Hand-over note: bomb disposal unit, after the site visit

The unit sends a technician in a heavy suit to open bags, cut wires and undo covers. They want a machine to do that while the technician stays back: a remote-controlled tracked robot with four flippers, a torso that leans forward, two seven-axis arms, and a camera head that pans and tilts. We expect to sell ten a year.

What it has to do:
- Carry 10 kg on each arm, hand included, and reach at least 800 mm from the shoulder.
- Sense a touch anywhere along an arm before it shoves a device.
- Change tools and screw bits with nobody near. They want at least ten bits on board.
- Climb 35° stairs and drive at 2 km/h on the flat.
- Work two hours on a charge, in rain and on wet ground. No wading.
- Stop every motor from one button on the machine. Loads must stay up and the cameras must stay on.

What it has to fit:
- An 850 mm clear doorway, and a van bay 1.4 m high, with the arms folded.
- 360 kg at most, so that the van's 500 kg tail lift can take a handler beside it.
- Hands and tools to ISO 9409-1-50-4-M6; grooved 6.35 mm hexagon bits to ISO 1173.
- Their 48 V battery standard, charged from the van's 24 V outlet. It must not drive off with the lead in.
- Their 2.4 GHz network.

They will pay up to €300,000 each, with a first set of tools.

We build it ourselves, as a machining and sheet-metal shop with an outside foundry. Ten robots a year will not pay for hard tooling. Our deburring trough takes nothing longer than 300 mm; anything bigger is edged on a machine or by hand.

---

## What the stairs and the outstretched arms ask

My mass budget is 280 kg, but adding up the parts gives nearer 320 kg, an estimate until one is weighed. I size the running gear for 340 kg, which is 320 plus 10 kg on each arm.

On 35° stairs each track needs 340 × 9.81 × sin 35° / 2 × 0.1146 m = 110 N m at its wheel, plus friction. With a load in the fingertips, hand and load together centre about 180 mm past the flange, or 1.23 m from the second joint at full stretch. That is 10 × 9.81 × 1.23 = 121 N m before the arm's own weight. These two cases set most of the drives.

## Getting two arms through one doorway

If each arm stood on the torso's outer side plate, 122 mm from the middle, the shoulders would span 2 × (122 + 286 + 72) = 960 mm. That fails the 850 mm door. Both arm bases therefore bolt back to back on one 12 mm spine in the middle of the torso and pass out through holes in its sides. The shoulders then span 2 × (6 + 286 + 72) = 728 mm. Two dowels run through the spine and locate both bases.

## One flipper drive per axle

Four independent flippers would be more agile. Each drive with its torque limiter is 200 mm long, though, so two on one axle need 400 mm and the hull is 380 mm wide inside. Two more drives would also cost money and about 12 kg each. The flippers therefore work in pairs, each pair on one 32 mm shaft that runs through the track hubs.

The flipper drive fills one side of the axle and leaves the other for a track motor. The right track is driven at the front and the left at the rear.

With the weight shared evenly, standing on all four tips asks 340 × 9.81 / 2 × 0.426 = 710 N m per shaft. The drive gives 586 continuously and 840 at peak, so it rises on its peak and then rests on its brake. At that peak one axle lifts 840 / 1420 = 0.59 of the weight; its share with the arms outstretched must still be worked out. In a landing the limiter slips at 840 N m. If one flipper takes all of that, the 22 mm core between the shaft's keyseats sees a nominal 16 × 840 / (π × 0.022³) = 400 MPa in shear. That calls for quenched and tempered 42CrMo4, which at this size yields at 750 / √3 = 433 MPa in shear. The keyseats' notches and fatigue aren't counted yet, and need a sum before release.

## Tracks and hull

Each 1000 W gearmotor drives its hub through a 38:52 spur pair and gives 156 N m continuously. At 329°/s the belt runs at 5.74 × 0.1146 = 0.66 m/s.

The hull is aluminium plate and bent sheet, cut by laser. Its 10 mm sides carry the threads and the bearing cartridges, and two dowelled cross members keep the bores in line. The hull's plates hold about 9 dm³. In steel of the same thickness they would add 47 kg and take the robot past 360 kg.

The wheels are milled from 20 mm plate. The belts, rollers and bearings are bought.

## Fourteen joints from three designs

A force sensor at the wrist would miss a knock on the elbow, so every joint has its own torque sensor: a spoked 7075 disc between the reducer and the next link.

A separate design for each of an arm's seven joints would more than double the drawings, jigs and spares, which works against the price. Three sizes of hollow module serve both arms, each with a frameless motor, strain-wave reducer, brake and driver board:

- **Large, first two joints:** 2 N m × 160 × 0.77 = 246 N m continuous. The load takes 121 and I estimate 110 for the arm itself, so the margin is thin. The brake holds 3 × 160 = 480 N m.
- **Medium, next two:** 140 N m. At the elbow the load takes 10 × 9.81 × 0.77 = 76 and the forearm and wrist about 30.
- **Small, last three:** 44 N m. The load takes 10 × 9.81 × 0.31 = 30 at the wrist bend.

The stator is shrunk into its turned housing. At 150 °C even the smallest bore grows by about 0.08 mm on the radius against 0.045 mm of interference, so the stator drops in. The bearing and seal follow once the housing is cold.

## Links without hard tooling

The links are closed, curved tubes, which can't be milled from solid in one piece. Die casting would spread its tools over 20 of each link a year. Sand casting in A356 round a single core suits that number. It asks for 1.5° of draft, 2 mm of stock on the machined ends, and walls of about 5 mm, up to 7 in the long links.

The dark covers, the head and the battery boxes are sintered in PA12, which needs no mould.

## A waist that leans with both arms loaded

A 400 W motor drives through 3:1, 3:1 and 120:1. The reducer bears 586 N m on average and 802 at peak. With the torso upright, both arms stretched out loaded ask 2 × (121 + 110) = 462 N m. At the lowest lean the shoulders lie 330 × sin 60° = 286 mm further forward, which I estimate brings it to about 740. The drive could pass through that pose only on its peak, and the brake would have to hold it there. That is too close for an estimated load, so the controls keep loaded arms drawn in at low leans, and the waist's standing load never above 586 N m, so that the peak stays free for starting and stopping. They reckon this load from the lean and from the torque sensors of both arms' first joints, whose axes lie parallel to the waist's. At 60° this leaves the arms (586 − (740 − 462)) / 462 = 0.67 of their full moment.

Eight 6 mm dowels carry the torque into the drum. At 802 N m each takes 802 / 0.0515 / 8 = 1.9 kN, or 69 MPa in shear, where even S235 bears 136.

The head is light: about 0.3 kg, 72 mm above its tilt axis, needs 0.2 N m from a servo that gives 2.

## Tools and bits

The right flange carries a changer that locks with three balls. Its cam holds them out without any push, so a power cut doesn't drop the tool. A cutter and a pincer hang on seats along the right rail, and a third seat is for the screwdriver.

Twelve cups hold the bits. Each has a keyhole whose lip enters the bit's groove and strips it from the holder. The three-finger gripper on the left arm is bought.

## Power, cables and the stop

Computer, cameras, radio, lamps and released arm brakes draw about 230 W before anything moves. One 48 V, 20 Ah pack would allow only 480 W over two hours, so there are two, for 960 W. They sit in boxes inside the track loops and come out sideways.

The arms' power and data bus runs through the hollow joints. No arm joint turns a full circle, so none needs a slip ring. Camera and tool leads run outside, where they can be changed without opening a joint, but they can snag.

The stop button opens one contactor ahead of every motor. The computer and cameras are fed from before it. A pilot loop in the charge plug keeps the same contactor open.

## Assembly and service

The hull sides get their bearings and hubs first, then join the belly and cross members. Drives and flipper shafts follow. The power electronics go up from below on a 6 mm tray, which also spreads their heat. Then come the deck, waist, torso, arms, tools, head, rack and mast. Belts slide on sideways before the outer wheels, and the flipper shafts' X-rings and bushes follow these.

The belly, deck, back panel and all other sheets over 300 mm are too long for the trough, so their edges are brushed by hand. Some mating pairs, such as the hull sides and cross members, have their dowel holes reamed together, so a spare has to be reamed to its mate.

## Check against the brief

**Met**
- Reach: 459 + 455 = 914 mm from shoulder to wrist, against 800.
- Speed: 0.66 m/s, or 2.4 km/h, against 2.
- Height: about 1,260 mm at the top camera, under the van's 1,400.
- Arm flanges to ISO 9409-1-50-4-M6: four M6 on 50 mm, 31.5 mm pilot.
- Twelve grooved bits to ISO 1173, against ten.
- A pilot loop that keeps the drives dead while the lead is in.

**To be tested**
- Mass: 320 kg by estimate against 360, to be confirmed on the scales.
- Battery standard: the packs give 48 V, but size, plug and charging voltage must be checked with the buyer.
- Doorway: the running gear is 758 mm over its hub caps, but the folded arm pose has to be tried, for the van's height too.
- Payload: the shoulder has little margin, some 15 N m, so the arm must be weighed before release, and with both loaded arms stretched out the waist would exceed its continuous rating at the lowest lean, so there the controls allow them only 0.67 of their full moment, a limit still to be programmed and put to the buyer.
- Stairs: the torque is there; balance and grip need a trial. Clearance is only 30 mm under the roller rails and 35 mm under the tray.
- Two hours' work, touch sensing, tool docking, bit changes, the radio link and, once the robot is sealed as below, rain.
- Stop: the arms, waist, flippers, tracks and gripper have brakes; beyond the large joints, their hold has to be compared with the loads. The head servos have none, so the head may sag, and its tilt then needs a brake.

**Not met yet**
- Tool mounts: behind the changer, tools sit on four M4 screws on a 62 mm circle. The tool plate needs the standard's face, unless the buyer wants that on the arm alone.
- Charging: a charger whose input range starts at 24 V may cut out if the van's outlet sags. This one works from 18 V, well below 12 × 1.75 = 21 V, where a 24 V lead-acid battery counts as empty, and it is sealed, as it hangs outside the rack. Whether the outlet gives the 54.6 × 10 / 21 = 26 A that this draws, plus losses, must still be asked.
- Rain: the hull has gaskets, and the track hubs have X-rings behind the flipper shafts' bushes. Lip seals 42 mm across would cut into the wheels' keyseats, whose floors lie 41 mm across; the X-rings take only 35.2. But the arm controllers stand behind open vents. They must be a sealed type, whose cooling has to be worked out. The computer and network switch sit behind vented case ends, the chassis controller behind open cable ways and the tool controller in the open; they need the same. The two cameras on the hands aren't rated for rain either, and need housings, whose windows mustn't throw the depth camera's own light back at it.

**Not costed**
- The €300,000 price. Paired flippers, three joint sizes, sand castings and sintered covers all serve it.

The model that follows doesn't have the sealed electronics, the camera housings or the standard's face on the tool plate yet. I won't release it before all three are settled; the charger can be exchanged up to delivery, should the outlet give less.

design.py (build123d, millimetres) builds the pieces and their assembly, and ends with product, the parts list, where each made piece names the folder of its shop programs. Part 1 of 6:

FILE: design.py
"""Tracked bomb disposal robot: four flippers, a pitching torso, two seven-axis arms and a pan-tilt head."""
import math
from bisect import bisect
from collections import defaultdict, namedtuple
from contextlib import contextmanager
from functools import cache
from itertools import accumulate

from build123d import *


# ---------------------------------------------------------------- sizes: arms
SHOULDER = (295, 715)  # x and z of the line through both J1 axes
SPINE_T = 12
BASE_TO_J2, UPPER_ARM, FOREARM = 286, 459, 455
ELBOW_OFFSET, FOREARM_OFFSET, WRIST_OFFSET, J7_OFFSET, FLANGE_OUT = 65, 53, 12, 87, 117
POSE = {"right": (-15, 74, 81, 109, 7, 89, 0), "left": (77, 18, -26, 130, 46, 72, 17)}
RANGES = ((-179, 179), (-90, 90), (-179, 179), (0, 179), (-179, 179), (-179, 179), (-179, 179))

# Joint modules in three diameters, as radii
Module = namedtuple("Module", "name flange circle screw screw_count housing air_gap stack lead output cup sensor rim hub bolt bolt_count hub_bolt count slots spoke opening ratio rated peak speed")
# Rated torque is the motor's continuous torque x ratio x 0.77, within the average torque that the reducer bears.
# The reducers are cup sets of size 32, 25 and 20: their pitch radius is output - 3, and the cup sets their output side back by its length.
# A torque sensor's spoke: its width, the radius of its outer end, and the angle of the first.
LARGE = Module("Large", 59, 54, 5, 12, 48.5, 26, 33, 27.5, 43.5, 26, 54, 41, 20, 6, 12, 6, 6, (28, 35), (7, 35, 30), 47, 160, 246, 400, 150)
MEDIUM = Module("Medium", 51.5, 46.5, 5, 8, 41, 21, 33, 24, 35, 18, 50, 34, 16.5, 5, 12, 5, 6, (23, 29), (7, 29, 30), 39, 160, 140, 229, 150)
SMALL = Module("Small", 42, 38, 4, 6, 33, 16, 27, 22, 28.5, 13, 41, 26, 13, 5, 4, 4, 4, (18.5, 22), (5, 28.5, 67.5), 31, 100, 44, 107, 180)
MODULES = (LARGE, LARGE, MEDIUM, MEDIUM, SMALL, SMALL, SMALL)
# Their stack along the axis, from the seat in the link toward the output
HOUSING_TOP, SPIGOT_TOP, RING_FLANGE, TEETH_Z = 5, 7.5, 13, (8.5, 19)
SEAT_T, STATOR_TOP, ROTOR_Z, PLATE_END, BRAKE_FLANGE, BRAKE_END, SINK_Z, BOARD_Z = 13, -7, (-34, -12), -45, -49, -56, -63, -65
HOUSING_WALL, SHAFT_R, SHAFT_BORE, SHAFT_FLAT, SHAFT_TOP, SHAFT_END, ROTOR_SEAT = 6, 10, 7.25, 9.2, 20, -60, 12
REAR_BEARING, SPRING_ROOM, SHRINK = -43, 0.8, 0.045  # the stator's shrink fit on the radius still grips at 100 C
TUBE_R, TUBE_WALL, TUBE_SEAT, TUBE_END, PILOT_R, LEAD_HOLE = 6.5, 0.5, (22, 36), -72, 8, 7
BOARD_R, BOARD_HOLE, BOARD_T, BOARD_CIRCLE, POST_FOOT, MOTOR_RING, OUTPUT_RING = 31, 8, 1.6, 23, 2.8, (13, 17), 12.5
PHASE_X, PHASE_PITCH, BRIDGE_R, BRIDGE_ANGLES, SOCKET_R, SOCKET_ANGLE = 25.5, 7.2, 24, (213, 37, 147), 20.5, 120  # on the board
BRAKE_SOCKET, GAUGE_SOCKET, CAN_SOCKETS = (17.75, 19.5), (5.75, -25.25), {-1: (-24.75, 6.25), 1: (-23.5, -6)}  # -1 is in, 1 is out
# The same on the output side, whose zero lies a cup's length from the seat
RING_TOP, SENSOR_Z, SPOKE_TOP, SENSOR_TOP, WEB_TOP = 27, 28, 38.5, 40, 48
MOUTH_Z, NECK_Z, BAND_TOP, RADIAL_Z, COLLAR_WALL, BAND_T, PULL_PIN, SEAL_W, SEAL_T = 25, 26, 43, 34, 10.5, 2.5, (6, 20), 4, 2.5
FIT, BOND, GRIP, BAND_GRIP = 0.05, 0.02, 0.01, 1.4  # on the radius: play of a pilot and of a bonded seat, interference of a bearing, stretch of a rubber band
JOURNAL = 8.505  # 17 k5
DOWEL_ROOM = 0.05  # across a reducer's dowels in the torque sensor; retaining compound fills it
WALL, COVER_WALL, STOCK, END_WALL, CAP_T, DRAFT = 5, 2.5, 2, 10, 5, 1.5
LIMB_WALLS, LIMB_RECESS, LIMB_COVER_WALL = (4.5, 7, 7, 7), 2.8, 2  # the long links' room lies so far inside their skin, at x0, x1, y0 and y1
CAP_SEAL, CAP_SEAL_T, CAP_SEAL_SET, CAP_LIP = 2.6, 2, 1.4, 2.7  # a cap's foam gasket: its width, as cut and as squeezed, and the top of the lip on it

# Half barrels of the bend joints: (distance from the parting face, radius)
SHOULDER_BARREL = ((0, 72), (45, 70), (72, 66), (97, 59))
ELBOW_BARREL = ((0, 60), (40, 58.2), (68, 55), (88, 51))
WRIST_BARREL = ((0, 48), (30, 49.2), (49, 49.7), (68, 49), (90, 46), (111, 41))
FORK_BARREL = ((0, 49), (25, 47.5), (42, 44.5), (55, 41))
J1_SEAT, J2_SEAT, J3_SEAT, J4_SEAT, J5_SEAT, J6_SEAT, J7_SEAT = 122, 17, 156, 9, 143, 28, 42
WRIST_SEAM = 49

# Link skins: (z, x0, x1, y0, y1, fullness)
SHOULDER_NECK = ((0, -40, 40, -20, 88, 2.6), (30, -44, 44, -38, 90, 2.6), (52, -50, 50, -54, 86, 2.4), (66, -59, 59, -62, 78, 2.2), (84, -65, 65, -66, 69, 2), (98, -66.5, 66.5, -66.5, 66.5, 2), (114, -66.5, 66.5, -66.5, 66.5, 2))
TURRET_NECK = ((0, -40, 40, -20, 88, 2.6), (30, -44, 44, -38, 90, 2.6), (52, -50, 50, -52, 86, 2.4), (66, -58, 58, -59, 76, 2.2), (84, -62, 62, -62, 65, 2), (98, -62.5, 62.5, -62.5, 62.5, 2), (114, -62.5, 62.5, -62.5, 62.5, 2))
UPPER_ARM_SKIN = ((111, -62, 62, -62, 62, 2), (130, -62, 67, -62, 62, 2.1), (165, -60, 72, -60, 60, 2.3), (215, -57, 72, -56, 56, 2.5), (240, -56, 63, -53, 53, 2.6), (275, -55, 39, -48, 49, 2.7), (310, -54, 31, -43, 48, 2.8),
                  (350, -51, 32, -38, 51, 2.8), (390, -41, 45, -33, 59, 2.8), (420, -24, 58, -28, 69, 2.8), (440, -9, 61, -21, 75, 2.8), (460, 11, 61, -12, 77, 2.8))
UPPER_ARM_TUBE = tuple((z, x0, -x0 if z < 250 else x1, *rest) for z, x0, x1, *rest in UPPER_ARM_SKIN)  # under its cover's bulge the casting stays round
ELBOW_NECK = ((0, -55, -2, -76, 14, 2.6), (25, -81, -1, -77, 34, 2.5), (50, -99, -1, -68, 48, 2.3), (72, -106, 0, -57, 53, 2.1), (88, -106.5, 0.5, -53.5, 53.5, 2), (106, -106.5, 0.5, -53.5, 53.5, 2))
FOREARM_SKIN = ((103, -53, 53, -53, 53, 2), (125, -53, 56, -54, 54, 2.1), (165, -52, 58, -59, 54, 2.3), (198, -50, 56, -69, 50, 2.4), (228, -48, 48, -83, 27, 2.5), (258, -45, 32, -97, -14, 2.6), (286, -42, 20, -106, -49, 2.8),
                (310, -41, 17, -109, -52, 3), (375, -40, 16, -108, -52, 3), (415, -46, 22, -102, -52, 3), (455, -52, 28, -97, -53, 3))
WRIST_SKIN = ((-58, -136, -44, -47, 47, 2.5), (-32, -137, -33, -47.5, 47.5, 2.6), (-8, -137, -2, -47.5, 47.5, 3), (15, -137, 8, -47.5, 47.5, 3), (48, -136.5, -28, -48, 48, 2.3), (75, -136, -38, -48, 48, 2), (112, -136, -38, -48, 48, 2))
WRIST_SLANT, WRIST_EDGE, WRIST_MOUTH = 0.24, 12, 93
# Edges of the dark covers, (x, z)
UPPER_ARM_WINDOW = ((110, 120), (36, 120), (13, 160), (2, 240), (2, 364), (24, 386), (110, 386))
FOREARM_WINDOW = ((110, 112), (28, 112), (9, 140), (0, 215), (0, 372), (20, 392), (110, 398))
TRIM_WINDOW = ((-160, 72), (-114, 72), (-114, -26), (-67, -38), (-63, -90), (-160, -90))
HOOD_WINDOW = ((-160, 66), (-126, 66), (-126, -34), (-77, -46), (-74, -90), (-160, -90))
TRIM_RELIEF = (-128, -120, -27, 27, 27, 62)  # under the hood, it leaves a land of 1.7 on the trim's inner edges
WRIST_PAD, WRIST_PAD_AT, WRIST_PAD_LEAN = (25, 45, 1.5), (-74, 0, 35), -20
BASE_FLANGE, BASE_FLANGE_T, BASE_CIRCLE, BASE_R, BASE_DOWEL = 85, 14, 76, 66, 8
TOOL_FLANGE_R, TOOL_FACE_R, TOOL_CIRCLE, TOOL_PILOT, TOOL_DOWEL = 38, 31.5, 25, 15.75, 6  # ISO 9409-1-50-4-M6

# ---------------------------------------------------------------- sizes: chassis
AXLE_X, AXLE_Z = 420, 132
HULL_Y, SIDE_T, BELLY_T, DECK_T, DECK_Z, FLOOR_Z = 200, 10, 4, 6, 250, 46
NOSE_X, CHIN_X, CREASE_Z = 530, 470, 120
HULL_TOP = DECK_Z - DECK_T
HULL_LINE = ((NOSE_X, HULL_TOP), (NOSE_X, CREASE_Z), (CHIN_X, FLOOR_Z), (-CHIN_X, FLOOR_Z), (-NOSE_X, CREASE_Z), (-NOSE_X, HULL_TOP))
EDGE_Y = HULL_Y - SIDE_T / 2
DECK_SCREW_X, FLOOR_SCREW_X, NOSE_SCREW_Z = (-490, -330, -40, 140, 210, 330, 410, 490), (-420, -122, 122, 420), (140, 228)
TRAY, TRAY_LAP, TRAY_SCREW_X, SWITCH_AT = (350, 189), 18, (-341, -204, -68, 68, 204, 341), (85, 205)
GASKET_T, GASKET_SET, TRAY_T, SLEEVE_R = 1, 0.8, 6, 12  # a gasket as cut and as squeezed
BELLY_Z = FLOOR_Z - BELLY_T
TRAY_Z = BELLY_Z - GASKET_SET
CROSS_X, CROSS_T, CROSS_TOP, CROSS_PIN_Z, CROSS_SCREW_Z = 76, 12, 88, (55, 79), 67
HATCH, HATCH_LAP, HATCH_T = (-50, 160, -170, 35), 20, 3
DECK_BAR_X, DECK_BAR, DECK_BAR_SCREW_Y = 490, (16, 300, 6), (-135, -45, 45, 135)
LAMP_Y, LAMP_Z, NOSE_CAMERA_Z = (-147, -81, 81, 147), 178, 198
TRACK_Y, TRACK_W, FLIPPER_Y, FLIPPER_W = 258, 100, 344, 58
FLIPPER_ANGLE = {1: 92, -1: 132}  # front and rear pair, up from straight ahead
FLIPPER_RANGE = {1: (-90, 150), -1: (95, 270)}  # the rear pair stops short of the parked tools
# The tracks have the T20 profile: their pitch lies on the cords, 1.5 outside the rims
BELT_PITCH, CORD, BELT_TOOTH, BELT_T, LUG_PITCH, BELT_PLAY = 20, 1.5, 5, 9, 42, 0.1
WHEEL_TEETH, TIP_TEETH, MAIN_BELT_TEETH, FLIPPER_BELT_TEETH, WHEEL_T = 36, 18, 121, 70, 20
WHEEL_R, TIP_R = (teeth * BELT_PITCH / (2 * math.pi) - CORD for teeth in (WHEEL_TEETH, TIP_TEETH))
LUG_H = AXLE_Z - WHEEL_R - BELT_T
FLIPPER_RUN = (FLIPPER_BELT_TEETH - (WHEEL_TEETH + TIP_TEETH) / 2) * BELT_PITCH / 2
FLIPPER_L = (FLIPPER_RUN + math.sqrt(FLIPPER_RUN ** 2 - 2 * (WHEEL_R - TIP_R) ** 2)) / 2  # the centres that this belt gives
HORN_PITCH, HORN_FOOT, HORN_TIP, MAIN_HORN, HORN_W, FLIPPER_HORN = 40, 20, 10, 8, 10, 4  # guide horns on the belts' ribs, and their heights
WHEEL_Y = (212, 284, 315)  # inner faces of the three driven wheels on a hub
MAIN_RIB, FLIPPER_RIB = WHEEL_Y[1] - WHEEL_Y[0] - WHEEL_T - 2, FLIPPER_W - 2 * WHEEL_T - 2
ARM_T, PANEL_T, PANEL_SCREWS, PANEL_DOTS = 12, 18, ((135, 1), (205, -1), (275, 1), (345, -1)), range(135, 346, 35)
BOSS_R, BOSS_FLANGE, BOSS_CIRCLE, RECESS = 22.5, 54, 45, 3  # the flipper's splined boss
TIP_TRAVEL, SLEEVE_SEAT, SLEEVE_FLANGE, SLEEVE_HALF, SLEEVE_SCREW, JACK_L = 4, 22, 38, 9.25, (13, 28), 30  # the slide that tensions its belt, either way
TIP_BEARING, GUIDE_WAY, PANEL_EDGE = (-7.75, 6.25), 5.8, 12  # the faces of its bearing; how far the arm's edge and the panels' screws lie inside the belt's teeth
BORE_CLIP, SHAFT_CLIP = (15.1, 18.5, 1.5), (8.1, 10.4, 1)  # radii and thickness of the circlips DIN 472 35 and DIN 471 17, whose grooves are 0.1 wider
POCKETS, POCKET_L, POCKET_PITCH, POCKET_X = 4, 50, 59, 128
ROLLER_R, ROLLER_L, ROLLERS, ROLLER_PITCH, CARRIER_X, CARRIER_Z = 22, 90, 12, 49, 263, 277  # the carriers stand where the main belt is taut
ROLLER_Z = AXLE_Z - WHEEL_R + BELT_TOOTH + ROLLER_R
RAIL_L, RAIL_T, RAIL_SCREW_Z, RAIL_SCREW_X, BRACKET_SCREW_Z = 580, 12, 92, (-265, -165, -65, 65, 165, 265), (200, 220)
RAIL_Z, GUARD_Z, GUARD_W, GUARD_T = (30, 102), 75, 82, 3
RAIL_FOOT_Z, RAIL_FOOT_X, STUD_M, STUD_R, STUD_SHOULDER = 56, [k * ROLLER_PITCH for k in range(-5, 6, 2)], 16, 10, 15
POD_X, POD_Z, POD, POD_LEAD, POD_DIAMOND_X = 88, 176, (283, 117, 103), 100, 86
POD_WALL, POD_FLOOR, POD_BOSS, POD_GASKET, POD_GASKET_SET = 4, 5, 8.5, 3, 2  # its foam gasket as cut and as squeezed
PACK_L, PACK_GAP, PACK_BAND, PACK_BAND_X = 244, 3, (20, 4), 70  # the pack's length, its room all round
HUB_R, HUB_SEAT, HUB_BORE, HUB_IN, BUSH_R, AXLE_R, AXLE_END = 25, 23.5, 16.5, 104, 18, 16, 370
XRING_R, XRING_T, XRING_Z = 17.6, 1.8, 26.5  # the X-ring behind a hub's bush: the radius of its seat, its width, and how deep the seat ends
SPLINES, SPLINE_W, SPLINE_ROOT, SPLINE_R, TIP_NECK, TIP_STUB = 8, 6, 12.7, 15, 10, 11.5
ACTUATOR_R, ACTUATOR_FLANGE, ACTUATOR_CIRCLE, ACTUATOR_Z = 70, 85, 77.5, (-20, 130)
LIMITER_R, LIMITER_FLANGE, LIMITER_FLANGE_T, LIMITER_CIRCLE, LIMITER_SLEEVE, LIMITER_END = 50, 64, 8, 57, 22, -70
CARTRIDGE_R, CARTRIDGE_IN, CARTRIDGE_OUT, CARTRIDGE_CIRCLE = 48, 132, 206, 56
KEY_W, KEY_H, KEY_L = 10, 6, 20  # DIN 6885 B, low form
LONG_KEY_H, LONG_KEY_L, LONG_KEY_SEAT, LONG_KEY_COUNT = 8, 28, 5, 3  # DIN 6885 B
TRACK_MODULE, TRACK_TEETH, GEAR_W, MOTOR_Z, MOTOR_FACE, MOTOR_CIRCLE = 3, (38, 52), 26, 108, 90, 50
BRACKET_T, POST_R, POST_PIN, POSTS = 12, 15, 10.2, ((65, -46), (53, 87), (-77, 0))  # from the track motor's axis, toward the axle and up
MOTOR_X = AXLE_X - math.sqrt((TRACK_MODULE * sum(TRACK_TEETH) / 2) ** 2 - (AXLE_Z - MOTOR_Z) ** 2)
# Electric units on the tray under the hull, and their sizes
FLOOR_UNITS = (("Servo driver", -155, 120), ("Servo driver", 0, 120), ("Servo driver", 155, 120), ("Power distributor", 0, -105), ("Fuse holder", 0, -25),
               ("24 V converter", 162, 0), ("12 V converter", -150, -10), ("Drive converter", -150, -120), ("Terminal block", -150, 51), ("Fuse block", 116, -97), ("Charge fuse", 0, 3))
UNIT_SIZE = {"Servo driver": (110, 90, 40), "Power distributor": (110, 80, 70), "Fuse holder": (70, 30, 32), "24 V converter": (130, 80, 42), "12 V converter": (74, 74, 32),
             "Drive converter": (100, 74, 36), "Terminal block": (100, 30, 30), "Junction box": (70, 50, 30), "Fuse block": (36, 100, 36), "Charge fuse": (44, 20, 30)}

# ---------------------------------------------------------------- sizes: waist, torso and head
WAIST_X, WAIST_Z, CHEEK_R, PLINTH_Z = 290, 385, 95, 260
RIGHT_CHEEK, LEFT_CHEEK, DRUM_Y, DRUM_R, DRUM_FLAT = (-137, -112), (78, 93), (-56, 77), 58, 52
REDUCER_R, REDUCER_Y, RING_R, RING_Y = 63.5, -84, 60, -79
REDUCER_FLANGE, REDUCER_FLANGE_Y, REDUCER_CIRCLE, OUTPUT_CIRCLE, RING_SPIGOT, SPIGOT_L = 80, (-140, -124), 72, 34, 45, 18
WAIST_MODULE, WAIST_TEETH, WAIST_GEAR_Y, WAIST_MOTOR_Z, WAIST_RATIO = 2, (26, 78), (96, 108), 292, 120
WAIST_BEARING, DRUM_END = (LEFT_CHEEK[0], LEFT_CHEEK[0] + 10), LEFT_CHEEK[1] - 0.4  # the faces of the input shaft's bearing
WAIST_MOTOR_X = math.sqrt((WAIST_MODULE * sum(WAIST_TEETH) / 2) ** 2 - (WAIST_Z - WAIST_MOTOR_Z) ** 2)
TORSO_X, TORSO_Y, TORSO_Z, TORSO_SEAM, SHEET_T = (162, 420), 133, (490, 830), 622, 2
FRAME_Y, FRAME_T, TORSO_FLOOR_T, ROOF_T, ARM_HOLE = 117, 10, 12, 8, 92
CHEST_SCREW_Z, APRON_SCREW_Z, BACK_SCREW_Z, FRAME_SCREW_X = (665, 780), (512, 606), (512, 660, 806), (185, 395)
FLOOR_WAYS, FLOOR_WAY_R, ROOF_WAY, ROOF_WAY_R = ((198, -50), (198, 50)), 21, (245, 22), 13  # for cables
LIDAR_Z, LIDAR = 580, 62
PAN_X, NECK_R, NECK_BACK, NECK_TOP, TILT_Z = 345, 48, 212, 893, 958
WAIST_RANGE, PAN_RANGE, TILT_RANGE = (-15, 60), (-150, 150), (-25, 40)
HEAD, HEAD_Z, EYE_Y, SERVO, YOKE_T = (68, 155, 76), 992, 36, (48, 80, 42, 20), 9

# ---------------------------------------------------------------- sizes: deck equipment and tools
RACK_X, RACK_Y, RACK_TOP, END_T, SHELF_T = (-505, -65), 186, 560, 8, 5
SHELF_Z, SHELF_X, RACK_SCREW_Z, CONTROLLER_Z = RACK_TOP + SHELF_T, (-515, -40), (275, 425, 540), (262, 402)
# Cases on the rack: length, width, height, how deep their ends lie, and where they stand
REAR_CASE, FRONT_CASE = (242, 158, 143, 20), (230, 274, 80, 6)
HANDLE, HANDLE_X, HANDLE_Y = (96, 22, 38), 21, 52
REAR_CASE_AT, FRONT_CASE_AT = ((-393, -109), (-393, 121)), (-155, -51)
SIDE_RAIL_Y, SIDE_RAIL_X, SIDE_RAIL, EAR_X = 235, (-525, -37), 20, (-490, -62)
SHELF_GLANDS = ((-250, 172), (-200, 172), (-130, -170))
DOOR, RACK_SEAM, SEAM_STRIP, SEAM_SCREW_Z, BUFFER, BUFFER_Z = (-447, -78, 434, 512), -281, (66, 4), (275, 415), (26, 16), 358
STOP_AT, SEAT_X, SEAT, SEAT_PINS = (-432, -226), (-321, -234, -147), (84, 46, 12), 24
DISK_AT, DISK_R, DISK_FOOT, DISK_T, CUPS, CUP_CIRCLE, CUP_R, CUP_H = (-108, 45), 106, 22, 30, 12, 84, 21, 26
MAST_Y, MAST, MAST_WALL, MAST_Z, MAST_SCREW_Z = 25, 30, 4, (420, 1205), (445, 535)
BRIDGE_SCREW_Z, ROUTER_SCREW_Z, FISHEYE_Z, FISHEYE_LEAN = (1100, 1165), (935, 1020), (1188, 985), (45, 0)
CAMERA_PLATE_T, MASTER_END, SPIGOT_R, TOOL_PLATE_R, TOOL_PLATE_T, BALL_R, BALL_CIRCLE, BALL_LIP = 6, 58, 19.5, 40, 8, 4, 17, 3.7
DEPTH_CAMERA_R, STEREO_CAMERA_R, BARREL_END, LOCK_STROKE, CAM_BORE = 125, 82, 134, 5, 4.02
RACE_R, RACE_T, MAGNET_R, MAGNET_T, MAGNET_Z = 23, 6, 6, 6, 17
SPINDLE_MOTOR, SPINDLE_BEARING, SPINDLE_PIN = (20, 112), (117, 131), (3, 16, 122)  # along the barrel; the cross pin's size and place
CONTACT_D = 12
PIN_SPOT, PIN_SPOT_X, PIN_HOLE = 5, 29.5, (4.1, 9.5)  # a tool plate's holes for the seat's pins start on spot faces
BIT_HEX, BIT_L, BIT_GROOVE, BIT_NECK, BIT_SOCKET = 6.35, 50, (9.5, 13.5), 4.7, 8  # ISO 1173 E 6.3
CUP_FLOOR, CUP_LIP, KEYHOLE, KEYHOLE_D = 17, 2, 8, 8
PALM_Z, KNUCKLE_X, KNUCKLE_Y, KNUCKLE_Z = 26, 46, 36, 124
FINGER_KNEE, FINGER_END, BAR_ROOT, BAR_KNEE, FINGER_STROKE, SPREAD = (17, 50), (38, 88), (18, -8), (46, 44), 45, 8
UPPER_ARM_STRAPS, FOREARM_STRAPS = ((366, 384),), ((116, 172), (376, 388))

# ---------------------------------------------------------------- helpers
PITCH = {2: 0.4, 2.5: 0.45, 3: 0.5, 4: 0.7, 5: 0.8, 6: 1, 8: 1.25, 10: 1.5, 12: 1.75, 16: 2}
CLEAR = {2: 2.4, 2.5: 2.9, 3: 3.4, 4: 4.5, 5: 5.5, 6: 6.6, 8: 9, 10: 11, 12: 13.5}
CAP_HEAD = {2: 3.8, 2.5: 4.5, 3: 5.5, 4: 7, 5: 8.5, 6: 10, 8: 13, 10: 16, 12: 18}
BUTTON_HEAD = {3: 5.7, 4: 7.6, 5: 9.5, 6: 10.5, 8: 14}
KEY = {2: 1.5, 2.5: 2, 3: 2.5, 4: 3, 5: 4, 6: 5, 8: 6, 10: 8, 12: 10}
ADD, CUT = Mode.ADD, Mode.SUBTRACT
X, Y, Z = Vector(1, 0, 0), Vector(0, 1, 0), Vector(0, 0, 1)
HERE, FLIP = Location(), Rot(180, 0, 0)
Drilled = namedtuple("Drilled", "at d depth tap tap_depth sink counterbore ream blind")
DRILLED = []  # the holes of the piece last built, for its drill list and its threads


def facing(point, way, x=None):
    """A place at the point whose z points that way."""
    way = Vector(way)
    return Location(Plane(point, x_dir=x or (X if abs(way.X) < 0.9 else Y), z_dir=way))


def polar(r, angle):
    return r * math.cos(math.radians(angle)), r * math.sin(math.radians(angle))


def circle(r, count, z=0, start=0):
    """The places of a bolt circle."""
    return [Pos(*polar(r, start + 360 * k / count), z) for k in range(count)]


def around(r, count, z, start=0):
    """Places that face outward from a cylinder."""
    return [Rot(0, 0, start + 360 * k / count) * facing((r, 0, z), X) for k in range(count)]


def within(frame, places, down=0):
    return [frame * p * Pos(0, 0, -down) for p in places]


def broken(points):
    """A polygon's corners; a third number chamfers that corner."""
    out = []
    for a, b, c in zip([points[-1], *points], points, [*points[1:], points[0]]):
        p = Vector(*b[:2])
        out += [tuple(p + (Vector(*q[:2]) - p).normalized() * b[2])[:2] for q in (a, c)] if len(b) > 2 else [b]
    return out


def outline(points, plane=Plane.XY, radius=0):
    """A polygon as a sketch, with its corners rounded."""
    with BuildSketch(plane) as sketch:
        Polygon(*broken(points), align=None)
        if radius:
            fillet(sketch.vertices(), radius)
    return sketch.sketch


def turn(points, at=HERE, mode=ADD):
    """Revolves a half section of (r, z) about the z of a place."""
    revolve(at * outline(points, Plane.XZ), Axis(at.position, Plane(at).z_dir), mode=mode)


def ring(r0, r1, z0, z1, at=HERE, mode=ADD, edge=0):
    corner = (edge,) if edge else ()
    inner = corner if r0 else ()
    turn([(r0, z0, *inner), (r1, z0, *corner), (r1, z1, *corner), (r0, z1, *inner)], at, mode)


def prism(sketch, way, a, b, mode=ADD):
    """Extrudes a sketch that lies in a plane through the origin from a to b along way."""
    extrude(Pos(Vector(way) * a) * sketch, b - a, dir=way, mode=mode)


def block(x0, x1, y0, y1, z0, z1, mode=ADD, radius=0, along=Axis.Z, at=HERE):
    """A box between coordinates, its edges along one axis rounded."""
    box = Solid.make_box(abs(x1 - x0), abs(y1 - y0), abs(z1 - z0), Plane((min(x0, x1), min(y0, y1), min(z0, z1))))
    add(at * (box.fillet(radius, box.edges().filter_by(along) if along else box.edges()) if radius else box), mode=mode)


def spun(points):
    face = Face(Wire.make_polygon([(r, 0, z) for r, z in broken(points)]))
    return Solid.revolve(face, 360, Axis.Z)


def repeat(places, solid, mode=ADD):
    add([p * solid for p in places], mode=mode)


def drill(places, d, depth, sink=0, counterbore=None, ream=False, blind=False):
    """Holes down the z of each place. sink: a countersink's diameter; counterbore: (diameter, depth)."""
    r = d / 2
    mouth = [(sink / 2, 0.5), (sink / 2, 0), (r, r - sink / 2)] if sink else [(counterbore[0] / 2, 0.5), (counterbore[0] / 2, -counterbore[1]), (r, -counterbore[1])] if counterbore else [(r, 0)]
    repeat(places, spun([(0, mouth[0][1]), *mouth, (r, -depth), (0, -depth - 0.6 * r * blind)]), CUT)
    DRILLED.extend(Drilled(p, d, depth, 0, 0, sink, counterbore, ream, blind) for p in places)


def tap(places, m, depth, through=False):
    """Tapped holes; a blind one is drilled two pitches deeper than its thread."""
    core, deeper = round(m - PITCH[m], 2), depth + 2 * PITCH[m]
    end = [(0, -depth)] if through else [(core / 2, -depth), (core / 2, -deeper), (0, -deeper - 0.3 * core)]
    repeat(places, spun([(0, 0), (m / 2, 0), (m / 2, -depth), *end]), CUT)
    DRILLED.extend(Drilled(p, core, depth if through else deeper, m, depth, 0, None, False, not through) for p in places)


def section(x, y0, y1, z0, z1, n, mid):
    """A full oval across X; both halves lean in from mid by the draft."""
    y, half, edges = (y0 + y1) / 2, (y1 - y0) / 2, []
    for high in (z1 - mid, z0 - mid):
        lean = math.tan(math.radians(DRAFT)) * abs(high)
        turns = [k * math.pi / 200 for k in range(201)]
        rise = [abs(math.sin(t)) ** (2 / n) if 0 < k < 200 else 0 for k, t in enumerate(turns)]
        fine = [Vector(x, y + (half - lean * r * (1 - r)) * math.copysign(abs(math.cos(t)) ** (2 / n), math.cos(t)), mid + high * r) for t, r in zip(turns, rise)]
        run = [0, *accumulate((b - a).length for a, b in zip(fine, fine[1:]))]
        spots = [(bisect(run, s := run[-1] * k / 12) - 1, s) for k in range(1, 12)]
        points = [fine[0], *(fine[i] + (fine[i + 1] - fine[i]) * ((s - run[i]) / (run[i + 1] - run[i])) for i, s in spots), fine[-1]]
        ways = [Vector(0, -lean, way * high).normalized() * (run[-1] / 12) for way in (1, -1)]
        edges.append(Edge.make_spline(points, ways, parameters=list(range(13)), scale=False))
    return Wire(edges)


def even(rows):
    """Rows at even steps, on curves through the given ones that never overshoot them."""
    steps = [math.hypot(b[0] - a[0], max(abs(v - u) for u, v in zip(a[1:5], b[1:5]))) for a, b in zip(rows, rows[1:])]
    rates = [[(v - u) / h for u, v in zip(a, b)] for a, b, h in zip(rows, rows[1:], steps)]
    slopes = [rates[0], *([2 * p * q / (p + q) if p * q > 0 else 0 for p, q in zip(a, b)] for a, b in zip(rates, rates[1:])), rates[-1]]
    out, count = [], min(max(round(sum(steps) / (4 * min(steps) if min(steps) < 4 else 16)), 12), 30)
    for i in range(count):
        s, k = i * sum(steps) / (count - 1), 0
        while k < len(steps) - 1 and s > steps[k]:
            s, k = s - steps[k], k + 1
        t, h = s / steps[k], steps[k]
        out.append([(1 + 2 * t) * (1 - t) ** 2 * a + t * (1 - t) ** 2 * h * p + t * t * (3 - 2 * t) * b + t * t * (t - 1) * h * q for a, b, p, q in zip(rows[k], rows[k + 1], slopes[k], slopes[k + 1])])
    return out


@cache
def skin(rows, wall=0, parting=None, edge=0, slant=0):
    """A smooth solid along Z through rows (z, x0, x1, y0, y1, n), or with wall (one, or one for each side) the room in it.
    It is widest at y = 0, or on the line parting, ((x, z), (x, z)). edge rounds its first end, and slant shears it along z."""
    if wall:
        walls = wall if isinstance(wall, tuple) else (wall,) * 4
        near = [(rows[max(k - 1, 0)], rows[min(k + 1, len(rows) - 1)]) for k in range(len(rows))]
        rows = [(r[0], *(r[i] + walls[i - 1] * math.hypot(1, (b[i] - a[i]) / (b[0] - a[0])) * (1 if i % 2 else -1) for i in range(1, 5)), r[5]) for r, (a, b) in zip(rows, near)]
    if edge:
        (z, *sides, n), r = rows[0], edge - wall
        rows = [*((z + edge - r * math.cos(t), *(v + r * (1 - math.sin(t)) * (-1) ** i for i, v in enumerate(sides)), n) for t in (0.35, 0.75, 1.15, math.pi / 2)), *rows[1:]]
    if parting:
        (xa, za), (xb, zb) = parting
        wires = [Plane(HERE.position, x_dir=Z, z_dir=X) * section(z, -y1, -y0, x0, x1, n, xa + (xb - xa) * (z - za) / (zb - za)) for z, x0, x1, y0, y1, n in even(rows)]
    else:
        wires = [Plane(HERE.position, x_dir=Z, z_dir=Y) * section(*row, 0) for row in even(rows)]
    if slant:
        wires = [w.transform_geometry(Matrix([[1, 0, 0, 0], [0, 1, 0, 0], [-slant, 0, 1, -slant * J7_OFFSET], [0, 0, 0, 1]])) for w in wires]
    return Solid.make_loft(wires)


# ---------------------------------------------------------------- standard parts
def make_screw(standard, m, length):
    with BuildPart() as screw:
        tip = [(m / 2, -length, round(0.6 * PITCH[m], 2)), (0, -length)]
        if standard == "ISO4762":
            top, head = m, [(CAP_HEAD[m] / 2, m, 0.1 * m), (CAP_HEAD[m] / 2, 0), (m / 2, 0)]
        elif standard == "ISO7380":
            r = BUTTON_HEAD[m] / 2
            top, head = 0.55 * m, [(0.5 * r, 0.55 * m), (0.9 * r, 0.25 * m), (r, 0.08 * m), (r, 0), (m / 2, 0)]
        else:
            top, head = 0, [(1.12 * m, 0), (m / 2, -0.62 * m)]
        turn([(0, top), *head, *tip])
        with BuildSketch(Plane.XY.offset(top)):
            RegularPolygon(KEY[m] / 2 if standard == "ISO4762" else 0.31 * m, 6, major_radius=False)
        extrude(amount=-(0.55 if standard == "ISO4762" else 0.35) * m, mode=CUT)
    return screw.part


def make_ring(r0, r1, width, edge=0):
    """A bearing's ring, a seal, a bush or a washer."""
    with BuildPart() as part:
        ring(r0, r1, 0, width, edge=edge)
    return part.part


def make_race(r0, r1, width, inner):
    with BuildPart() as part:
        ring(r0, r1, 0, width, edge=0 if inner else 0.3)
        if inner:
            ring(r1, r1 + 0.6, width / 2 - 0.5, width / 2 + 0.5)
        else:
            ring(r0, r0 + 0.45, width / 2 - 0.55, width / 2 + 0.55, mode=CUT)
    return part.part


def make_circlip(r0, r1, t):
    """Drawn as it sits in its groove, without its lugs."""
    with BuildPart() as part:
        ring(r0, r1, 0, t)
        block(0, r1 + 1, -r0 / 4, r0 / 4, 0, t, CUT)
    return part.part


def clip_groove(clip, z, at=HERE):
    r0, r1, t = clip
    ring(r0, r1 + (clip is SHAFT_CLIP), z, z + t + 0.1, at, CUT)


def make_pin(d, length):
    with BuildPart() as part:
        ring(0, d / 2, 0, length, edge=0.1 * d)
    return part.part


def make_pull_pin(d, length, m):
    """A dowel of class m6, with a thread to draw it out of a blind hole. It is set with retaining compound."""
    with BuildPart() as part:
        ring(0, d / 2 + 0.006, -length, 0, edge=0.4)
        tap([HERE], m, 6)
    return part.part


# ---------------------------------------------------------------- joint modules
def ring_screws(m):
    return circle(m.circle, m.screw_count, RING_FLANGE, 30)


def hub_screws(m):
    return circle(m.hub, 6, SENSOR_TOP, 30)


def hub_dowels(m, z):
    return circle(m.hub, 3, z)


def rim_screws(m):
    return circle(m.rim, m.bolt_count, WEB_TOP, 90 / m.count)


def radial_screws(m):
    return around(m.sensor + COLLAR_WALL - 0.4, m.count, RADIAL_Z, 180 / m.count)


def radial_pins(m):
    """They take a roll joint's torque and tilt; the screws between them only keep the link on."""
    return around(m.sensor + COLLAR_WALL, m.count, RADIAL_Z)


def flange_pins(z):
    return circle(34, 2, z, 22.5)


def spline_screws(m):
    """They keep motor and reducer together until the module is in its link."""
    return [p * FLIP for p in circle((m.flange + m.housing) / 2, 2, 0, 30 + 180 / m.screw_count)]


def brake_screws(m):
    return [p * FLIP for p in circle(m.housing - HOUSING_WALL / 2, 3, BRAKE_FLANGE, 60)]


def board_screws():
    return [p * FLIP for p in circle(BOARD_CIRCLE, 3, BOARD_Z - BOARD_T, 60)]


def housing_end(m):
    return STATOR_TOP - m.stack - 2


def make_motor_housing(m):
    """Warmed to 150 C while it is still bare, it takes the stator. Its spigot centres the reducer on the shaft's bearings."""
    stator, end, spigot = m.housing - HOUSING_WALL - SHRINK, housing_end(m), m.output + 1
    with BuildPart() as part:
        turn([(14, HOUSING_TOP, 0.5), (spigot - 3, HOUSING_TOP), (spigot - 3, SPIGOT_TOP), (spigot, SPIGOT_TOP, 0.4), (spigot, HOUSING_TOP), (m.flange, HOUSING_TOP, 0.5), (m.flange, 0, 0.5), (m.housing, 0),
              (m.housing, end, 0.5), (stator, end, 0.5), (stator, STATOR_TOP), (stator - 2, STATOR_TOP), (stator - 2, STATOR_TOP + 1), (16 - GRIP, STATOR_TOP + 1, 0.3), (16 - GRIP, 0), (14, 0)])
        drill(within(HERE, ring_screws(m), RING_FLANGE - HOUSING_TOP), CLEAR[m.screw], HOUSING_TOP)
        drill(spline_screws(m), CLEAR[3], HOUSING_TOP, sink=6.7)
        tap(within(HERE, brake_screws(m), end - BRAKE_FLANGE), 3, 9.5)
    return part.part


def make_end_plate(m):
    """The rear bearing slides in it against a spring. Behind a long stator, its boss stands inside the winding."""
    spigot, end, top = m.housing - HOUSING_WALL - SHRINK - 0.02, housing_end(m), PLATE_END + 9
    seat, floor = 16 + GRIP, REAR_BEARING - SPRING_ROOM
    boss = [(seat, top, 0.3), (19.5, top, 0.5), (19.5, end + 1)] if top > end + 1 else [(seat, end + 1, 0.3)]
    with BuildPart() as part:
        turn([*boss, (spigot, end + 1, 0.3), (spigot, end), (m.housing, end), (m.housing, PLATE_END, 0.5), (SHAFT_R + 0.4, PLATE_END), (SHAFT_R + 0.4, floor), (seat, floor)])
        drill(within(HERE, brake_screws(m), PLATE_END - BRAKE_FLANGE), CLEAR[3], end - PLATE_END)
        drill([Pos(m.lead, 0, PLATE_END) * FLIP], LEAD_HOLE, end + 1 - PLATE_END)
    return part.part


def make_preload_spring():
    """A disc spring at its free height; it presses on the bearing's outer ring alone."""
    with BuildPart() as part:
        turn([(10.2, 0), (10.9, 0), (15.85, 0.75), (15.85, 1.1), (15.2, 1.1), (10.2, 0.35)])
    return part.part


def make_motor_shaft():
    with BuildPart() as part:
        turn([(SHAFT_BORE, SHAFT_TOP, 0.3), (SHAFT_R, SHAFT_TOP, 0.5), (SHAFT_R, -7), (11.5, -7), (11.5, -8), (14, -8), (14, ROTOR_Z[1]), (ROTOR_SEAT, ROTOR_Z[1]),
              (ROTOR_SEAT, -36, 0.5), (SHAFT_R, -36), (SHAFT_R, SHAFT_END, 0.5), (SHAFT_BORE, SHAFT_END, 0.3)])
        for z0, z1 in ((TEETH_Z[0], SHAFT_TOP), (SHAFT_END, PLATE_END)):  # flats for wave generator and brake disc
            block(SHAFT_FLAT, SHAFT_R + 1, -6, 6, z0, z1, CUT)
    return part.part


def flat_bore(z0, z1):
    add(spun([(0, z0), (SHAFT_R + 0.02, z0), (SHAFT_R + 0.02, z1), (0, z1)]) & Solid.make_box(30, 30, 200, Plane((SHAFT_FLAT + 0.02 - 30, -15, -100))), mode=CUT)


def make_cable_tube():
    with BuildPart() as part:
        ring(TUBE_R - TUBE_WALL, TUBE_R, TUBE_END, TUBE_SEAT[1])
    return part.part


def spokes(m):
    return [Rot(0, 0, m.spoke[2] + 360 * k / m.count) for k in range(m.count)]


def make_torque_sensor(m):
    """A hub and a rim joined by spokes that carry the strain gauges. Hub and spokes lie below the rim's face, so that the next link bears on the rim alone.
    The small one's spokes reach out between lobes of its rim: 10 long, they strain 0.08 % at the rated torque."""
    (inner, outer), (spoke, reach, _) = m.slots, m.spoke
    middle, width = (inner + outer) / 2, outer - inner
    aside = (spoke + width) / 2
    start, root = math.degrees(math.asin(aside / middle)), math.sqrt(middle ** 2 - aside ** 2)
    with BuildPart() as part:
        turn([(PILOT_R + 0.02, SENSOR_Z, 0.5), (m.sensor, SENSOR_Z, 0.5), (m.sensor, SENSOR_TOP, 0.5), (outer + 0.5, SENSOR_TOP), (outer + 0.5, SPOKE_TOP), (PILOT_R + 0.02, SPOKE_TOP, 0.5)])
        with BuildSketch() as slots:
            SlotArc(Edge.make_circle(middle, start_angle=start, end_angle=360 / m.count - start), width)
            if reach > outer:
                for at in (Pos(0, aside), Rot(0, 0, 360 / m.count) * Pos(0, -aside)):
                    with Locations(at):
                        SlotCenterPoint(((root + reach - width / 2) / 2, 0), (root, 0), width)
        for at in spokes(m):
            prism(at * slots.sketch, Z, SENSOR_Z, SENSOR_TOP, CUT)
            if reach > outer:
                block(inner - 2, reach + 0.5, -spoke / 2 - width - 0.5, spoke / 2 + width + 0.5, SPOKE_TOP, SENSOR_TOP, CUT, 2, at=at)
        drill(hub_screws(m), CLEAR[m.hub_bolt], SENSOR_TOP - SENSOR_Z, counterbore=(CAP_HEAD[m.hub_bolt] + 0.5, 6.5))
        drill(hub_dowels(m, SENSOR_TOP), m.hub_bolt + DOWEL_ROOM, SENSOR_TOP - SENSOR_Z, ream=True)
        tap(within(HERE, rim_screws(m), WEB_TOP - SENSOR_TOP), m.bolt, SENSOR_TOP - SENSOR_Z, through=True)
        tap(within(HERE, radial_screws(m), COLLAR_WALL - 0.4), 5, 11)
        drill(within(HERE, radial_pins(m), COLLAR_WALL), PULL_PIN[0], PULL_PIN[1] - COLLAR_WALL + 1, ream=True, blind=True)
        if m is SMALL:
            drill(flange_pins(SENSOR_TOP), 4, SENSOR_TOP - SENSOR_Z, ream=True)
    return part.part


def make_gauge_ring(m):
    """A foil with a pair of gauges on each spoke, wired to a full bridge by a ring on the hub."""
    inner, (spoke, reach, _) = m.slots[0], m.spoke
    with BuildPart() as part:
        ring(inner - 1.5, inner, SPOKE_TOP, SPOKE_TOP + 0.8)
        for at in spokes(m):
            block(inner - 1, reach - 0.5, 0.2 - spoke / 2, spoke / 2 - 0.2, SPOKE_TOP, SPOKE_TOP + 0.8, at=at)
    return part.part


def make_circular_spline(m):
    """With the outer ring of the crossed-roller bearing."""
    top, recess = RING_TOP + m.cup, m.output + 1 + GRIP
    with BuildPart() as part:
        turn([(m.output - 3, SPIGOT_TOP + 0.5), (recess, SPIGOT_TOP + 0.5), (recess, HOUSING_TOP, 0.3), (m.flange, HOUSING_TOP, 0.5), (m.flange, RING_FLANGE), (m.housing, RING_FLANGE), (m.housing, top, 0.5),
              (m.output - 1, top), (m.output - 1, top - 3), (m.output + 0.05, top - 3), (m.output + 0.05, top - 10), (m.output - 3, top - 10)])
        drill(ring_screws(m), CLEAR[m.screw], RING_FLANGE - HOUSING_TOP)
        tap(within(HERE, spline_screws(m), HOUSING_TOP), 3, RING_FLANGE - HOUSING_TOP, through=True)
    return part.part


def make_flexspline(m):
    """The cup, with the inner ring of the crossed-roller bearing and the output face."""
    mouth, (stub, floor) = TEETH_Z[0] - m.cup, (z - m.cup for z in TUBE_SEAT)
    with BuildPart() as part:
        turn([(m.output - 4, mouth), (m.output - 3.05, mouth), (m.output - 3.05, 17.05), (m.output, 17.05), (m.output, 23.95), (m.output - 1.05, 23.95), (m.output - 1.05, RING_TOP),
              (m.slots[0], RING_TOP), (m.slots[0], SENSOR_Z), (PILOT_R, SENSOR_Z), (PILOT_R, SENSOR_Z + 2, 0.3), (TUBE_R - TUBE_WALL, SENSOR_Z + 2), (TUBE_R - TUBE_WALL, floor),
              (TUBE_R + BOND, floor), (TUBE_R + BOND, stub, 0.3), (TUBE_R + 2.5, stub), (TUBE_R + 2.5, 17), (m.output - 4, 17)])
        tap(within(HERE, hub_screws(m), SENSOR_TOP - SENSOR_Z), m.hub_bolt, 11, through=True)
        drill(hub_dowels(m, SENSOR_Z), m.hub_bolt, 6)
    return part.part


def make_wave_generator(m):
    with BuildPart() as part:
        ring(0, m.output - 4.05, *TEETH_Z)
        flat_bore(*TEETH_Z)
    return part.part


def make_stator(m):
    with BuildPart() as part:
        turn([(m.air_gap + 0.5, STATOR_TOP), (m.housing - HOUSING_WALL, STATOR_TOP, 0.3), (m.housing - HOUSING_WALL, STATOR_TOP - m.stack), (m.air_gap + 0.5, STATOR_TOP - m.stack)])
    return part.part


def make_rotor(m):
    with BuildPart() as part:
        ring(ROTOR_SEAT + BOND, m.air_gap, *ROTOR_Z)
    return part.part


def make_brake(m):
    with BuildPart() as part:
        turn([(12, PLATE_END), (m.housing, PLATE_END), (m.housing, BRAKE_FLANGE), (m.housing - 6.5, BRAKE_FLANGE), (m.housing - 6.5, BRAKE_END), (12, BRAKE_END), (12, -51.2), (18, -51.2), (18, -47.8), (12, -47.8)])
        drill(brake_screws(m), CLEAR[3], PLATE_END - BRAKE_FLANGE)
        drill([Pos(m.lead, 0, BRAKE_END) * FLIP], LEAD_HOLE, PLATE_END - BRAKE_END)
        tap(within(HERE, board_screws(), BRAKE_END - BOARD_Z + BOARD_T), 2.5, 7)
    return part.part


def make_brake_disc():
    with BuildPart() as part:
        turn([(0, -46), (11.5, -46), (11.5, -48), (17.5, -48), (17.5, -51), (11.5, -51), (11.5, -55), (0, -55)])
        flat_bore(-55, -46)
    return part.part


def make_motor_encoder():
    inner, outer = MOTOR_RING
    with BuildPart() as part:
        turn([(0, BRAKE_END - 0.5), (outer, BRAKE_END - 0.5), (outer, SINK_Z + 0.7), (inner, SINK_Z + 0.7), (inner, SHAFT_END + 0.5), (0, SHAFT_END + 0.5)])
        flat_bore(SHAFT_END, BRAKE_END)
    return part.part


def make_output_encoder():
    """It turns on the far side of the board, out of the field of the motor's ring."""
    with BuildPart() as part:
        ring(TUBE_R + BOND, OUTPUT_RING, TUBE_END, TUBE_END + 2.7)
    return part.part


def make_board_carrier():
    """It leads the bridges' heat through the brake's body into the motor housing. The motor's leads pass between its horns."""
    with BuildPart() as part:
        ring(MOTOR_RING[1] + 1, BOARD_R, SINK_Z, BRAKE_END)
        repeat(circle(BOARD_CIRCLE, 3, 0, 60), spun([(0, BRAKE_END), (POST_FOOT, BRAKE_END), (POST_FOOT, BOARD_Z), (0, BOARD_Z)]))
        block(0, BOARD_R, -PHASE_PITCH - 3, PHASE_PITCH + 3, SINK_Z, BRAKE_END, CUT)
        drill(within(HERE, board_screws(), BOARD_T), CLEAR[2.5], BRAKE_END - BOARD_Z)
    return part.part

def make_gap_pad():
    """It lies on the two switches of a half bridge, which squeeze it by a fifth."""
    with BuildPart() as part:
        block(BRIDGE_R - 3, BRIDGE_R + 3, -5.5, 5.5, 0, 1.2)
    return part.part


def make_driver_board():
    with BuildPart() as part:
        with BuildSketch():
            Circle(BOARD_R)
            Circle(BOARD_HOLE, mode=CUT)
            with Locations(*circle(BOARD_CIRCLE, 3, 0, 60)):
                Circle(1.35, mode=CUT)
            with Locations(*((PHASE_X, k * PHASE_PITCH) for k in (-1, 0, 1))):
                Circle(1.4, mode=CUT)
        extrude(amount=BOARD_T)
    return part.part


def make_face_seal(m):
    """It lies in the mouth of the link that holds the module; its lip, drawn free, runs on the face of the next link."""
    r = m.flange + SEAL_W
    with BuildPart() as part:
        turn([(r - 3.5, -SEAL_T), (r, -SEAL_T), (r, -1), (r - 1.6, -1), (r - 0.3, 0.8), (r - 0.9, 1.25), (r - 3.5, -1)])
    return part.part


def make_rim_seal():
    """The last joint's seal; its lip, drawn free, runs on the torque sensor's rim."""
    r, rim = SMALL.flange + SEAL_T, SMALL.sensor
    with BuildPart() as part:
        turn([(rim + 1.5, -3), (r, -3), (r, 0), (rim + 1.8, 0), (rim + 0.4, 1), (rim - 0.2, 0.3), (rim + 1.5, -1.2)])
    return part.part


# ---------------------------------------------------------------- arm links
# Where each module sits in the link that holds it, and in the link that it turns; z points to its output.
HOST = (Pos(0, 0, J1_SEAT), facing((0, J2_SEAT, 0), -Y), facing((0, 0, J3_SEAT), -Z), facing((ELBOW_OFFSET, J4_SEAT, UPPER_ARM), -Y),
        facing((0, 0, J5_SEAT), -Z), facing((0, J6_SEAT - WRIST_SEAM, 0), -Y), Pos(-J7_OFFSET, 0, J7_SEAT))
MATE = tuple(seat * Pos(0, 0, m.cup) for m, seat in zip(MODULES, (
    Pos(0, 0, J1_SEAT - BASE_TO_J2), HOST[1], HOST[2], facing((0, J4_SEAT, 0), -Y),
    facing((-FOREARM_OFFSET, 0, J5_SEAT), -Z), facing((-WRIST_OFFSET, J6_SEAT - WRIST_SEAM, FOREARM), -Y), Pos(0, 0, J7_SEAT - FLANGE_OUT))))
BARRELS = {1: (J2_SEAT, SHOULDER_BARREL, SHOULDER_BARREL), 3: (J4_SEAT, ELBOW_BARREL, ELBOW_BARREL), 5: (J6_SEAT, WRIST_BARREL, FORK_BARREL)}
FOREARM_PARTING = ((0, J5_SEAT - SMALL.cup - MOUTH_Z), (-WRIST_OFFSET, FOREARM))
# A machined end of a casting: its face, how far and how high that is cleared, its bores (radius, depth), the seat of its band and that of its seal
End = namedtuple("End", "at face clear bores collar seal", defaults=(None, None))


def seam_z(j, host):
    """Where a bend joint's seam lies along its module, seen from the fixed or from the output side."""
    return BARRELS[j][0] - (0 if host else MODULES[j].cup)


def mouth_z(j):
    """How deep a module lies in the link that holds it, at a roll joint."""
    return WRIST_MOUTH - J7_SEAT if j == 6 else MOUTH_Z + MODULES[j].cup


def half_frame(j, host):
    """On the seam of a bend joint, z into that half of the barrel."""
    return HOST[j] * Pos(0, 0, seam_z(j, host)) * FLIP if host else MATE[j] * Pos(0, 0, seam_z(j, host))


def barrel(j, host, wall=0, start=0.5 - STOCK, stop=STOCK):
    """A half barrel with its machining stock, or with wall the room in it."""
    rows = BARRELS[j][1 if host else 2]
    side = Edge.make_spline([(r - wall, 0, z) for z, r in ((-3, rows[0][1]), *rows[1:-1], (rows[-1][0] + 3, rows[-1][1] - 0.7))])
    a, b = side.start_point(), side.end_point()
    whole = Solid.revolve(Face(Wire([side, *Wire.make_polygon([b, (0, 0, b.Z), (0, 0, a.Z), a], close=False).edges()])), 360, Axis.Z)
    return half_frame(j, host) * (whole & Solid.make_cylinder(100, rows[-1][0] + stop - start, Plane.XY.offset(start))).solid()


def saddle(j, host, wall=0):
    """What the other half of the barrel needs to turn in."""
    r = BARRELS[j][1][0][1] + 1 + wall
    return half_frame(j, host) * spun([(0, 0.5 - STOCK + 1.4 * wall), (r, 0.5 - STOCK + 1.4 * wall), (r + 2.6, -100), (0, -100)])


def barrel_room_start(j, host):
    return seam_z(j, host) + SEAT_T if host else WEB_TOP + 1.5 - seam_z(j, host)


def barrel_core(j, host):
    """The core of a half barrel, with a print at each end."""
    m, seam, length, start = MODULES[j], seam_z(j, host), BARRELS[j][1 if host else 2][-1][0], barrel_room_start(j, host)
    steps = [(m.flange, seam), (m.housing + 0.5, start + 3)] if host else [(m.flange + 1.5, SENSOR_Z - seam), (m.sensor, SENSOR_TOP - seam), (m.rim - 6.5, start + 3)]
    tops = [-22, *(z - STOCK for _, z in steps)]
    side = [p for k, (r, z) in enumerate(steps) for p in ((r - STOCK - 1.5 * (k == 0), tops[k]), (r - STOCK, z - STOCK))]
    prints = spun([(0, -22), *side, (m.opening - 2, start + 1), (m.opening - 2, length - END_WALL), (m.opening - 3.5, length + 22), (0, length + 22)])
    return (half_frame(j, host) * prints).fuse(barrel(j, host, WALL, start, -END_WALL))


def barrel_walls(j, host):
    """What a neck's room leaves standing: the saddle's wall and the ring that carries the joint."""
    r = MODULES[j].flange + (6 if host else 6.5)
    return [saddle(j, host, WALL), half_frame(j, host) * spun([(0, -2), (r, -2), (r, barrel_room_start(j, host) + 0.5), (0, barrel_room_start(j, host) + 0.5)])]


def barrel_ends(j, host):
    m, seat, rows, at = MODULES[j], seam_z(j, host), BARRELS[j][1 if host else 2], half_frame(j, host)
    face, length = seat + 0.5, rows[-1][0]
    if host:
        inner, outer = [(m.flange + FIT, seat - 0.5), (m.housing + 0.5, seat + SEAT_T + 0.5)], [(m.opening, END_WALL + 1)]
    else:
        inner = [(m.flange + 1.5, SENSOR_Z - face), (m.sensor + FIT, SENSOR_TOP - face), (m.rim - 6.5, WEB_TOP + 2.5 - face)]
        outer = [(m.opening, length + seat - WEB_TOP)]
    seal = m.flange + SEAL_W if host else None
    return [End(at * Pos(0, 0, 0.5) * FLIP, BARRELS[j][1][0][1] + 1.5 + (j == 5), 4 if j == 5 else 70, inner, None, seal), End(at * Pos(0, 0, length), rows[-1][1] + 2, 4, outer)]


def cap_frame(j, host):
    return half_frame(j, host) * Pos(0, 0, BARRELS[j][1 if host else 2][-1][0])


def cap_screws(m):
    return circle(m.opening + 5.5, 4, CAP_T - 1.5, 0)


def barrel_holes(j, host):
    m = MODULES[j]
    if host:
        tap(within(HOST[j], ring_screws(m), RING_FLANGE), m.screw, SEAT_T, through=True)
    else:
        drill(within(MATE[j], rim_screws(m)), CLEAR[m.bolt], WEB_TOP - SENSOR_TOP)
    tap(within(cap_frame(j, host), cap_screws(m), CAP_T - 1.5), 3, 6)


def socket_core(j):
    r = MODULES[j].sensor
    return MATE[j] * spun([(0, NECK_Z - 26), (r - 3.5, NECK_Z - 25), (r - 2, SENSOR_TOP - STOCK), (r - 6, SENSOR_TOP - STOCK), (r - 6, SENSOR_TOP + 7), (0, SENSOR_TOP + 7)])


def socket_end(j):
    r = MODULES[j].sensor
    return End(MATE[j] * Pos(0, 0, NECK_Z) * FLIP, r + 16, 4, [(r + FIT, SENSOR_TOP - NECK_Z)], (r + COLLAR_WALL, BAND_TOP - NECK_Z))


def mouth_core(j):
    m, mouth = MODULES[j], mouth_z(j)
    return HOST[j] * spun([(0, mouth + 26), (m.flange - 3.5, mouth + 25), (m.flange - 2, STOCK), (m.housing - 1.5, STOCK), (m.housing - 1.5, -SEAT_T - 1), (0, -SEAT_T - 1)])


def mouth_end(j):
    m, mouth = MODULES[j], mouth_z(j)
    at, bores = HOST[j] * Pos(0, 0, mouth), [(m.flange + FIT, mouth), (m.housing + 0.5, mouth + SEAT_T + 1)]
    return End(at, m.flange + 16, 34, [(m.flange + SEAL_T, 3), *bores], (m.flange + 4.5, 19)) if j == 6 else End(at, m.flange + 16, 4, bores, None, m.flange + SEAL_W)


def beyond(frame, z):
    """All that lies past z of a place."""
    return frame * Solid.make_cylinder(150, 150, Plane.XY.offset(z))


def machine(ends):
    for end in ends:
        tops = [0, *(depth for _, depth in end.bores)]
        seat = [(end.seal, 0), (end.seal, -SEAL_T)] if end.seal else []
        steps = [p for k, (r, depth) in enumerate(end.bores) for p in ((r, -SEAL_T if seat else 0, 0.5) if k == 0 else (r, -tops[k]), (r, -depth))]
        turn([(0, end.clear), (end.face, end.clear), (end.face, 0), *seat, *steps, (0, -tops[-1])], end.at, CUT)
        if end.collar:
            ring(end.collar[0], end.collar[0] + 10, -end.collar[1], 1, end.at, CUT)


def neck_casting(rows, at, roll, bend, host):
    """The outside and the core of a link that is a neck on a half barrel."""
    outside = (at * skin(rows)).cut(saddle(bend, host)).fuse(barrel(bend, host))
    room = (at * skin(rows, WALL)).cut(beyond(MATE[roll] * FLIP, -SENSOR_TOP - 6), *barrel_walls(bend, host))
    return outside, barrel_core(bend, host).fuse(max(room.solids(), key=lambda s: s.volume), socket_core(roll))


def neck_link(casting, ends, roll, bend, host):
    with BuildPart() as part:
        add(casting[0])
        add(casting[1], mode=CUT)
        machine(ends)
        barrel_holes(bend, host)
        drill(within(MATE[roll], radial_screws(MODULES[roll])), CLEAR[5], COLLAR_WALL + 0.5, sink=11.2)
        drill(within(MATE[roll], radial_pins(MODULES[roll])), PULL_PIN[0], COLLAR_WALL + 0.5, ream=True)
    return part.part


SHOULDER_ENDS = [*barrel_ends(1, True), socket_end(0)]
TURRET_ENDS = [*barrel_ends(1, False), socket_end(2)]
UPPER_ARM_ENDS = [*barrel_ends(3, True), mouth_end(2)]
ELBOW_ENDS = [*barrel_ends(3, False), socket_end(4)]
FOREARM_ENDS = [*barrel_ends(5, False), mouth_end(4)]
WRIST_ENDS = [*barrel_ends(5, True), mouth_end(6)]


@cache
def shoulder_casting():
    return neck_casting(SHOULDER_NECK, Rot(0, 180, 0), 0, 1, True)


@cache
def turret_casting():
    return neck_casting(TURRET_NECK, Rot(0, 0, 180), 2, 1, False)


@cache
def elbow_casting():
    return neck_casting(ELBOW_NECK, HERE, 4, 3, False)


def make_shoulder():
    return neck_link(shoulder_casting(), SHOULDER_ENDS, 0, 1, True)


def make_turret():
    return neck_link(turret_casting(), TURRET_ENDS, 2, 1, False)


def make_elbow():
    return neck_link(elbow_casting(), ELBOW_ENDS, 4, 3, False)


@cache
def window(points, grow=0, radius=18):
    """The side of a link that a cover takes. It is larger by grow far from y = 0, for draft."""
    middle = Wire.make_polygon([(x, 0, z) for x, z in points])
    middle = middle.fillet_2d(radius, middle.vertices())
    if not grow:
        return Solid.extrude(Pos(0, -120, 0) * Face(middle), 240 * Y)
    side = middle.offset_2d(grow)
    return Solid.make_loft([Pos(0, -120, 0) * side, middle, Pos(0, 120, 0) * side], ruled=True)
